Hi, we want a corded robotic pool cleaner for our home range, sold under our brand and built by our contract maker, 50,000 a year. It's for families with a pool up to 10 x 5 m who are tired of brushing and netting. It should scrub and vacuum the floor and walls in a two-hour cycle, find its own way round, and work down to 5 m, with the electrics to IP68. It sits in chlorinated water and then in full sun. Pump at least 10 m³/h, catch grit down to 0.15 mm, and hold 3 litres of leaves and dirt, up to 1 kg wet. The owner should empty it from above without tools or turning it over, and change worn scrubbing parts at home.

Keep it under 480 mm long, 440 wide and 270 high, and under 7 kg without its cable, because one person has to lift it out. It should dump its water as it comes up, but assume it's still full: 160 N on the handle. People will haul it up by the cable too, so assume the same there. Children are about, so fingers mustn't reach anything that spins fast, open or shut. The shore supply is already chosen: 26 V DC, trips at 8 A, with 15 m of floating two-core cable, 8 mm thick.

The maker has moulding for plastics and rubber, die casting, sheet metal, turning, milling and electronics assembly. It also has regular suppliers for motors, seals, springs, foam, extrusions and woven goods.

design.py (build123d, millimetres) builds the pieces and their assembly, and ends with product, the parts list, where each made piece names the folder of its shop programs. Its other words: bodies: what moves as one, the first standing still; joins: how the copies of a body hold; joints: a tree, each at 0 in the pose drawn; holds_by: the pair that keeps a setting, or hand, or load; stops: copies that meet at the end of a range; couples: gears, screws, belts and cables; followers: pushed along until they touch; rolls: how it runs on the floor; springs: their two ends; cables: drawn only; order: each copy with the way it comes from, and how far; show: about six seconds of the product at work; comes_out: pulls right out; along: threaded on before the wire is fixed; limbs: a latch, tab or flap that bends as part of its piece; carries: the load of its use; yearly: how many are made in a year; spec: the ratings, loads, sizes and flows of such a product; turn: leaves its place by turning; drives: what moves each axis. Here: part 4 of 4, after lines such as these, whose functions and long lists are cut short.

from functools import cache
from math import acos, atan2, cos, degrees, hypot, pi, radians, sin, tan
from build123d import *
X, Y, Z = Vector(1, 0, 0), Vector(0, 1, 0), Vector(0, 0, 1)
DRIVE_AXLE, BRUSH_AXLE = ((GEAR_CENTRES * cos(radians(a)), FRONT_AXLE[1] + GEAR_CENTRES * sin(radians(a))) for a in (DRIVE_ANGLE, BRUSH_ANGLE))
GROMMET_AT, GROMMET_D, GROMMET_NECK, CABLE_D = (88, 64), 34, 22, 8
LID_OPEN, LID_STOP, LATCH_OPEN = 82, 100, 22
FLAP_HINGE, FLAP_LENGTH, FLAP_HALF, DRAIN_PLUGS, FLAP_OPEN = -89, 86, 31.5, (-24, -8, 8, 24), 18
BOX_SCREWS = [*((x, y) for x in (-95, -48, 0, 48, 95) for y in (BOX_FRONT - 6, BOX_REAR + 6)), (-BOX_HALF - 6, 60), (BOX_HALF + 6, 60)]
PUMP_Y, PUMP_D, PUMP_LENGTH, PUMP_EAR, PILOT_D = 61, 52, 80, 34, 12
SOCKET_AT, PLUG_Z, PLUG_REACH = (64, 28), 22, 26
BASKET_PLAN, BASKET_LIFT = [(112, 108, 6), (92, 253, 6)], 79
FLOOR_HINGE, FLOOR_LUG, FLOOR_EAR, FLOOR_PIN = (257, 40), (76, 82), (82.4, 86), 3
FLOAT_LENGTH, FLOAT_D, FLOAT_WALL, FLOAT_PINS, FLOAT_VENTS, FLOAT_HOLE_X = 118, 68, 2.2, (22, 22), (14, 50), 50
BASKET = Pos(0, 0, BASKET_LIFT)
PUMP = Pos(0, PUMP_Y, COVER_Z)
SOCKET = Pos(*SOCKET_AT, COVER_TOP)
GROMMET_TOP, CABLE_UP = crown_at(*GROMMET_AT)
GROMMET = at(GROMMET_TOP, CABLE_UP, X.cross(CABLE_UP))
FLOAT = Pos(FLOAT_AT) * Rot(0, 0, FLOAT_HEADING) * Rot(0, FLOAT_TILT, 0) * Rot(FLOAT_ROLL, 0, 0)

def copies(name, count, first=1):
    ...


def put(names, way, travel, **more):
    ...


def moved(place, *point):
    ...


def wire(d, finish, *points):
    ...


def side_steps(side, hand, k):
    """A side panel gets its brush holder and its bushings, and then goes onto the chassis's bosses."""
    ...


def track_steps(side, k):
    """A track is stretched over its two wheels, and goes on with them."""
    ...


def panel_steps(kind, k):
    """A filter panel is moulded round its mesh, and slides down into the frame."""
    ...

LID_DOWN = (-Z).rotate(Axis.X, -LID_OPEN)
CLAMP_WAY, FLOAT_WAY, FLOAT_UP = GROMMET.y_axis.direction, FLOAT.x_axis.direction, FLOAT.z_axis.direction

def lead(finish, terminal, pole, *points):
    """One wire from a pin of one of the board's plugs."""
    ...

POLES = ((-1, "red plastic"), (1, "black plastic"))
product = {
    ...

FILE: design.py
    # One rail: 26 V DC from the supply on shore, which trips at 8 A, and whose button stops the robot. It comes by the blue cable and the socket to J1.
    # The board makes 5 V, 10 mA for its gate driver, and from that 3.3 V for its controller and gyro, whose thermometer stops the motors at 70 C.
    # Gearmotor: 1 A, limited to 2 A, by the 2 A fuse, the bridge U2 and J2; by its shunt the controller finds a wall or a jam.
    # Pump motor: 3.3 A by the 5 A fuse, the switch Q1, the reversing relay K1 and J3; by its shunt the controller holds it to 5 A, and finds a stall or a dry run.
    # The leads have loops that let the box's cover be lifted off. Their keyed plugs (JST VH at J1, XH at J2, NV at J3) aren't drawn
    "cables": [
        wire(CABLE_D, "#1675cf plastic", (moved(SOCKET, PLUG_REACH, 0, PLUG_Z), X), ((116, 42, 137), (0.55, 0.85, -0.15)),
             ((119, 80, 143), (-0.35, 0.8, 0.5)), ((102, 93, 166), (-0.55, -0.05, 0.8)), (moved(GROMMET, 0, 0, -23), CABLE_UP), (moved(GROMMET, 0, 0, 0), CABLE_UP),
             ((116, 66, 236), (1, 0.3, -0.1)), ((180, 83, 204), (1, 0.35, -0.8)), ((247, 112, 122), (0.5, 0.35, -0.85)),
             (moved(FLOAT, 2 - FLOAT_LENGTH / 2, 0, 0), FLOAT_WAY),
             (moved(FLOAT, FLOAT_LENGTH / 2 - 2, 0, 0), FLOAT_WAY), ((279, 362, 14), (0, 1, 0)), ((324, 462, 14), (0.6, 0.8, -0.05)),
             ((442, 590, CABLE_D / 2), (0.8, 0.6, 0))),
        *[lead(finish, "supply", pole, ((92, 44 - 1.5 * pole, 96), X), ((103, 38 - 1.5 * pole, 82), -Z), ((86, 30 - 1.5 * pole, 68), -X),
               (moved(SOCKET, 3 * pole, 0, -16), Z)) for pole, finish in POLES],
        *[lead(finish, "drive", pole, ((20, 22 + 3 * pole, 100), (-1, 0, 0.2)), ((-22, DRIVE_AXLE[0] + 8 * pole, 109), -X),
               ((-37.6, DRIVE_AXLE[0] + 8 * pole, 109), -X)) for pole, finish in POLES],
        *[lead(finish, "pump", pole, ((74, 80 + 1.5 * pole, 98), X), ((92, 74 + 1.5 * pole, 84), -Z), ((74, 66 + 1.5 * pole, 68), -X),
               (moved(PUMP, PUMP_D / 2 + 5, 6 * pole, -52), -X)) for pole, finish in POLES],
    ],
    "order": [
        {"put": ["Chassis-1"]},
        put(copies("Intake skirt", 2), -Z, 20),
        put("Drain flap-1", Y, 20),
        put("Trim weight-1", Z, 150),
        put(copies("Basket spring", 2), Z, 150),
        put(copies("Plunger", 2), Z, 150),
        {"group": "motor unit", "steps": [
            {"put": ["Motor box-1"]},
            put("Desiccant bag-1", Z, 100),
            put("Control board-1", Z, 90),
            put(copies("Board screw", 4), Z, 90),
            {"put": ["Gearmotor-1", "Gearmotor shaft-1"], "path": [[67, 0, 0], [0, 0, 60]]},
            put(copies("Gearmotor screw", 2), Z, 45),
            put(["Drive bearing outer ring-1", "Drive bearing inner ring-1"], -X, 40),
            put("Shaft seal-1", -X, 30),
            {"group": "pump", "steps": [
                {"put": ["Box cover-1"]},
                {"group": "pump motor", "steps": [
                    {"put": ["Pump motor-1", "Pump end shield-1", "Pump rotor-1", *copies("Pump bearing outer ring", 2), *copies("Pump bearing inner ring", 2)]},
                    put("Shaft seal-2", Z, 35),
                    put(["Shaft seal-3", "Nose seal-1"], Z, 35)]},
                put("@pump motor", -Z, 45),
                put(copies("Pump screw", 2), -Z, 20),
                put("Socket seal-1", Z, 35),
                put("Cable socket-1", Z, 30),
                put("Socket nut-1", -Z, 20),
                put("Box seal-1", -Z, 100)]},
            put("@pump", Z, 100),
            put(copies("Box screw", len(BOX_SCREWS)), Z, 25),
            put("Impeller-1", Z, 25),
            put("Impeller washer-1", Z, 15),
            put("Impeller screw-1", Z, 15),
            put("Impeller ring-1", Z, 30),
            put("Shroud-1", Z, 30),
            put(copies("Shroud screw", 2), Z, 20)]},
        put("@motor unit", Z, 150),
        put(copies("Motor unit screw", 4), -Z, 20),
        put("Slot cover-1", -X, 25),
        put("Cable plug-1", Z, 40),
        put("Upper hull-1", Z, 120),
        put(copies("Hull screw", 4), -Z, 170),
        put("Steering nozzle-1", Y, 45),
        put(copies("Nozzle screw", 2), Y, 20),
        {"group": "nose", "steps": [{"put": ["Front cover-1"]}, put("Handle-1", Z, 60), put(copies("Handle screw", 2), -Z, 40)]},
        put("@nose", Z, 170),
        put(copies("Cover screw", 2), -Z, 18),
        put(copies("Cover screw", 2, 3), -Z, 170),
        {"group": "roller", "steps": [
            {"put": ["Brush tube-1"]},
            put("Brush skin-1", X, 260),
            put("Brush idle plug-1", X, 25),
            put("Brush drive plug-1", -X, 25)]},
        *side_steps(1, "Left", 1),
        put("@roller", -X, 330),
        *side_steps(-1, "Right", 2),
        put(["Drive pinion-1", "Brush gear-1"], -X, 25),
        put("Pinion washer-1", -X, 20),
        put(["Pinion screw-1", "Brush gear screw-1"], -X, 20),
        put("Cross shaft-1", X, 380),
        *track_steps(1, 1),
        *track_steps(-1, 2),
        {"group": "deck", "steps": [
            {"put": ["Deck-1"]},
            put("Grommet-1", CABLE_UP, 20),
            put("Cable clamp-1", -CABLE_UP, 30),
            put("Clamp strap-1", -CABLE_UP, 30),
            put(copies("Clamp screw", 2), CLAMP_WAY, 14)]},
        {"put": ["@deck"], "turn": {"at": [0, -16, 194], "axis": list(X), "angle": 13}, "path": [[0, 2, 20], [0, 6, 10], [0, 7, 8], [0, 20, 72]]},
        put(copies("Deck screw", 2), Z, 25),
        {"group": "float", "steps": [{"put": ["Float shell-2"]}, put("Float core-2", FLOAT_UP, 40), put("Float core-1", FLOAT_UP, 40),
                                     put("Float shell-1", FLOAT_UP, 45)]},
        put("@float", Z, 80),
        {"group": "lid", "steps": [
            {"put": ["Lid-1"]},
            put("Lid duct-1", LID_DOWN, 60),
            put("Lid inner shell-1", LID_DOWN, 60),
            put(copies("Lid screw", 4), LID_DOWN, 25),
            put(copies("Latch spring", 2), -LID_DOWN, 20),
            put("Latch-1", -LID_DOWN, 35),
            put("Latch pin-1", X, 25),
            put("Latch pin-2", -X, 25)]},
        put("@lid", Z, 40),
        put("Hinge pin-1", X, 16),
        put("Hinge pin-2", -X, 16),
        {"group": "basket", "steps": [
            {"put": ["Basket frame-1"]},
            *[step for kind, k in (("Front", 1), ("Rear", 1), ("End", 1), ("End", 2)) for step in panel_steps(kind, k)],
            put("Basket rim-1", Z, 40),
            put(copies("Rim screw", 4), Z, 20),
            put("Basket handle-1", Z, 30),
            {"group": "floor", "steps": [{"put": ["Basket floor-1"]}, put("Inlet flap-1", Z, 15)]},
            put("@floor", -Z, 30, turn={"at": moved(BASKET, 0, *FLOOR_HINGE), "axis": list(X), "angle": 40}),
            put("Floor pin-1", -X, 15),
            put("Floor pin-2", X, 15)]},
        put("@basket", Z, 250),
    ],
    "show": [
        {"move": {"basket handle": 90, "basket": -BASKET_LIFT, "latch": LATCH_OPEN}, "seconds": 1.2},
        {"move": {"lid": -LID_OPEN}, "seconds": 1},
        {"move": {"latch": 0}, "seconds": 0.3},
        {"move": {"right front wheel": 270, "impeller": 3600}, "seconds": 2, "steady": True},
        {"move": {"impeller": 2160, "drain flap": FLAP_OPEN}, "seconds": 0.8, "steady": True},
        {"move": {"impeller": 2700, "drain flap": 0}, "seconds": 0.3, "steady": True},
        {"move": {"right front wheel": 0, "impeller": 6300}, "seconds": 2, "steady": True},
    ],
    # A basketful of wet debris, and the pull on the handle, or on the cable, when the robot is lifted full of water
    "carries": [{"on": ["Basket floor-1"], "newtons": 10}, {"on": ["Handle-1"], "newtons": 160, "way": list(Z)},
                {"on": ["Cable clamp-1", "Clamp strap-1"], "newtons": 160, "way": list(CABLE_UP)}],
    "spec": {"grams": 6260, "volts": 26, "watts": 110, "ip": 68, "depth_m": 5},
}
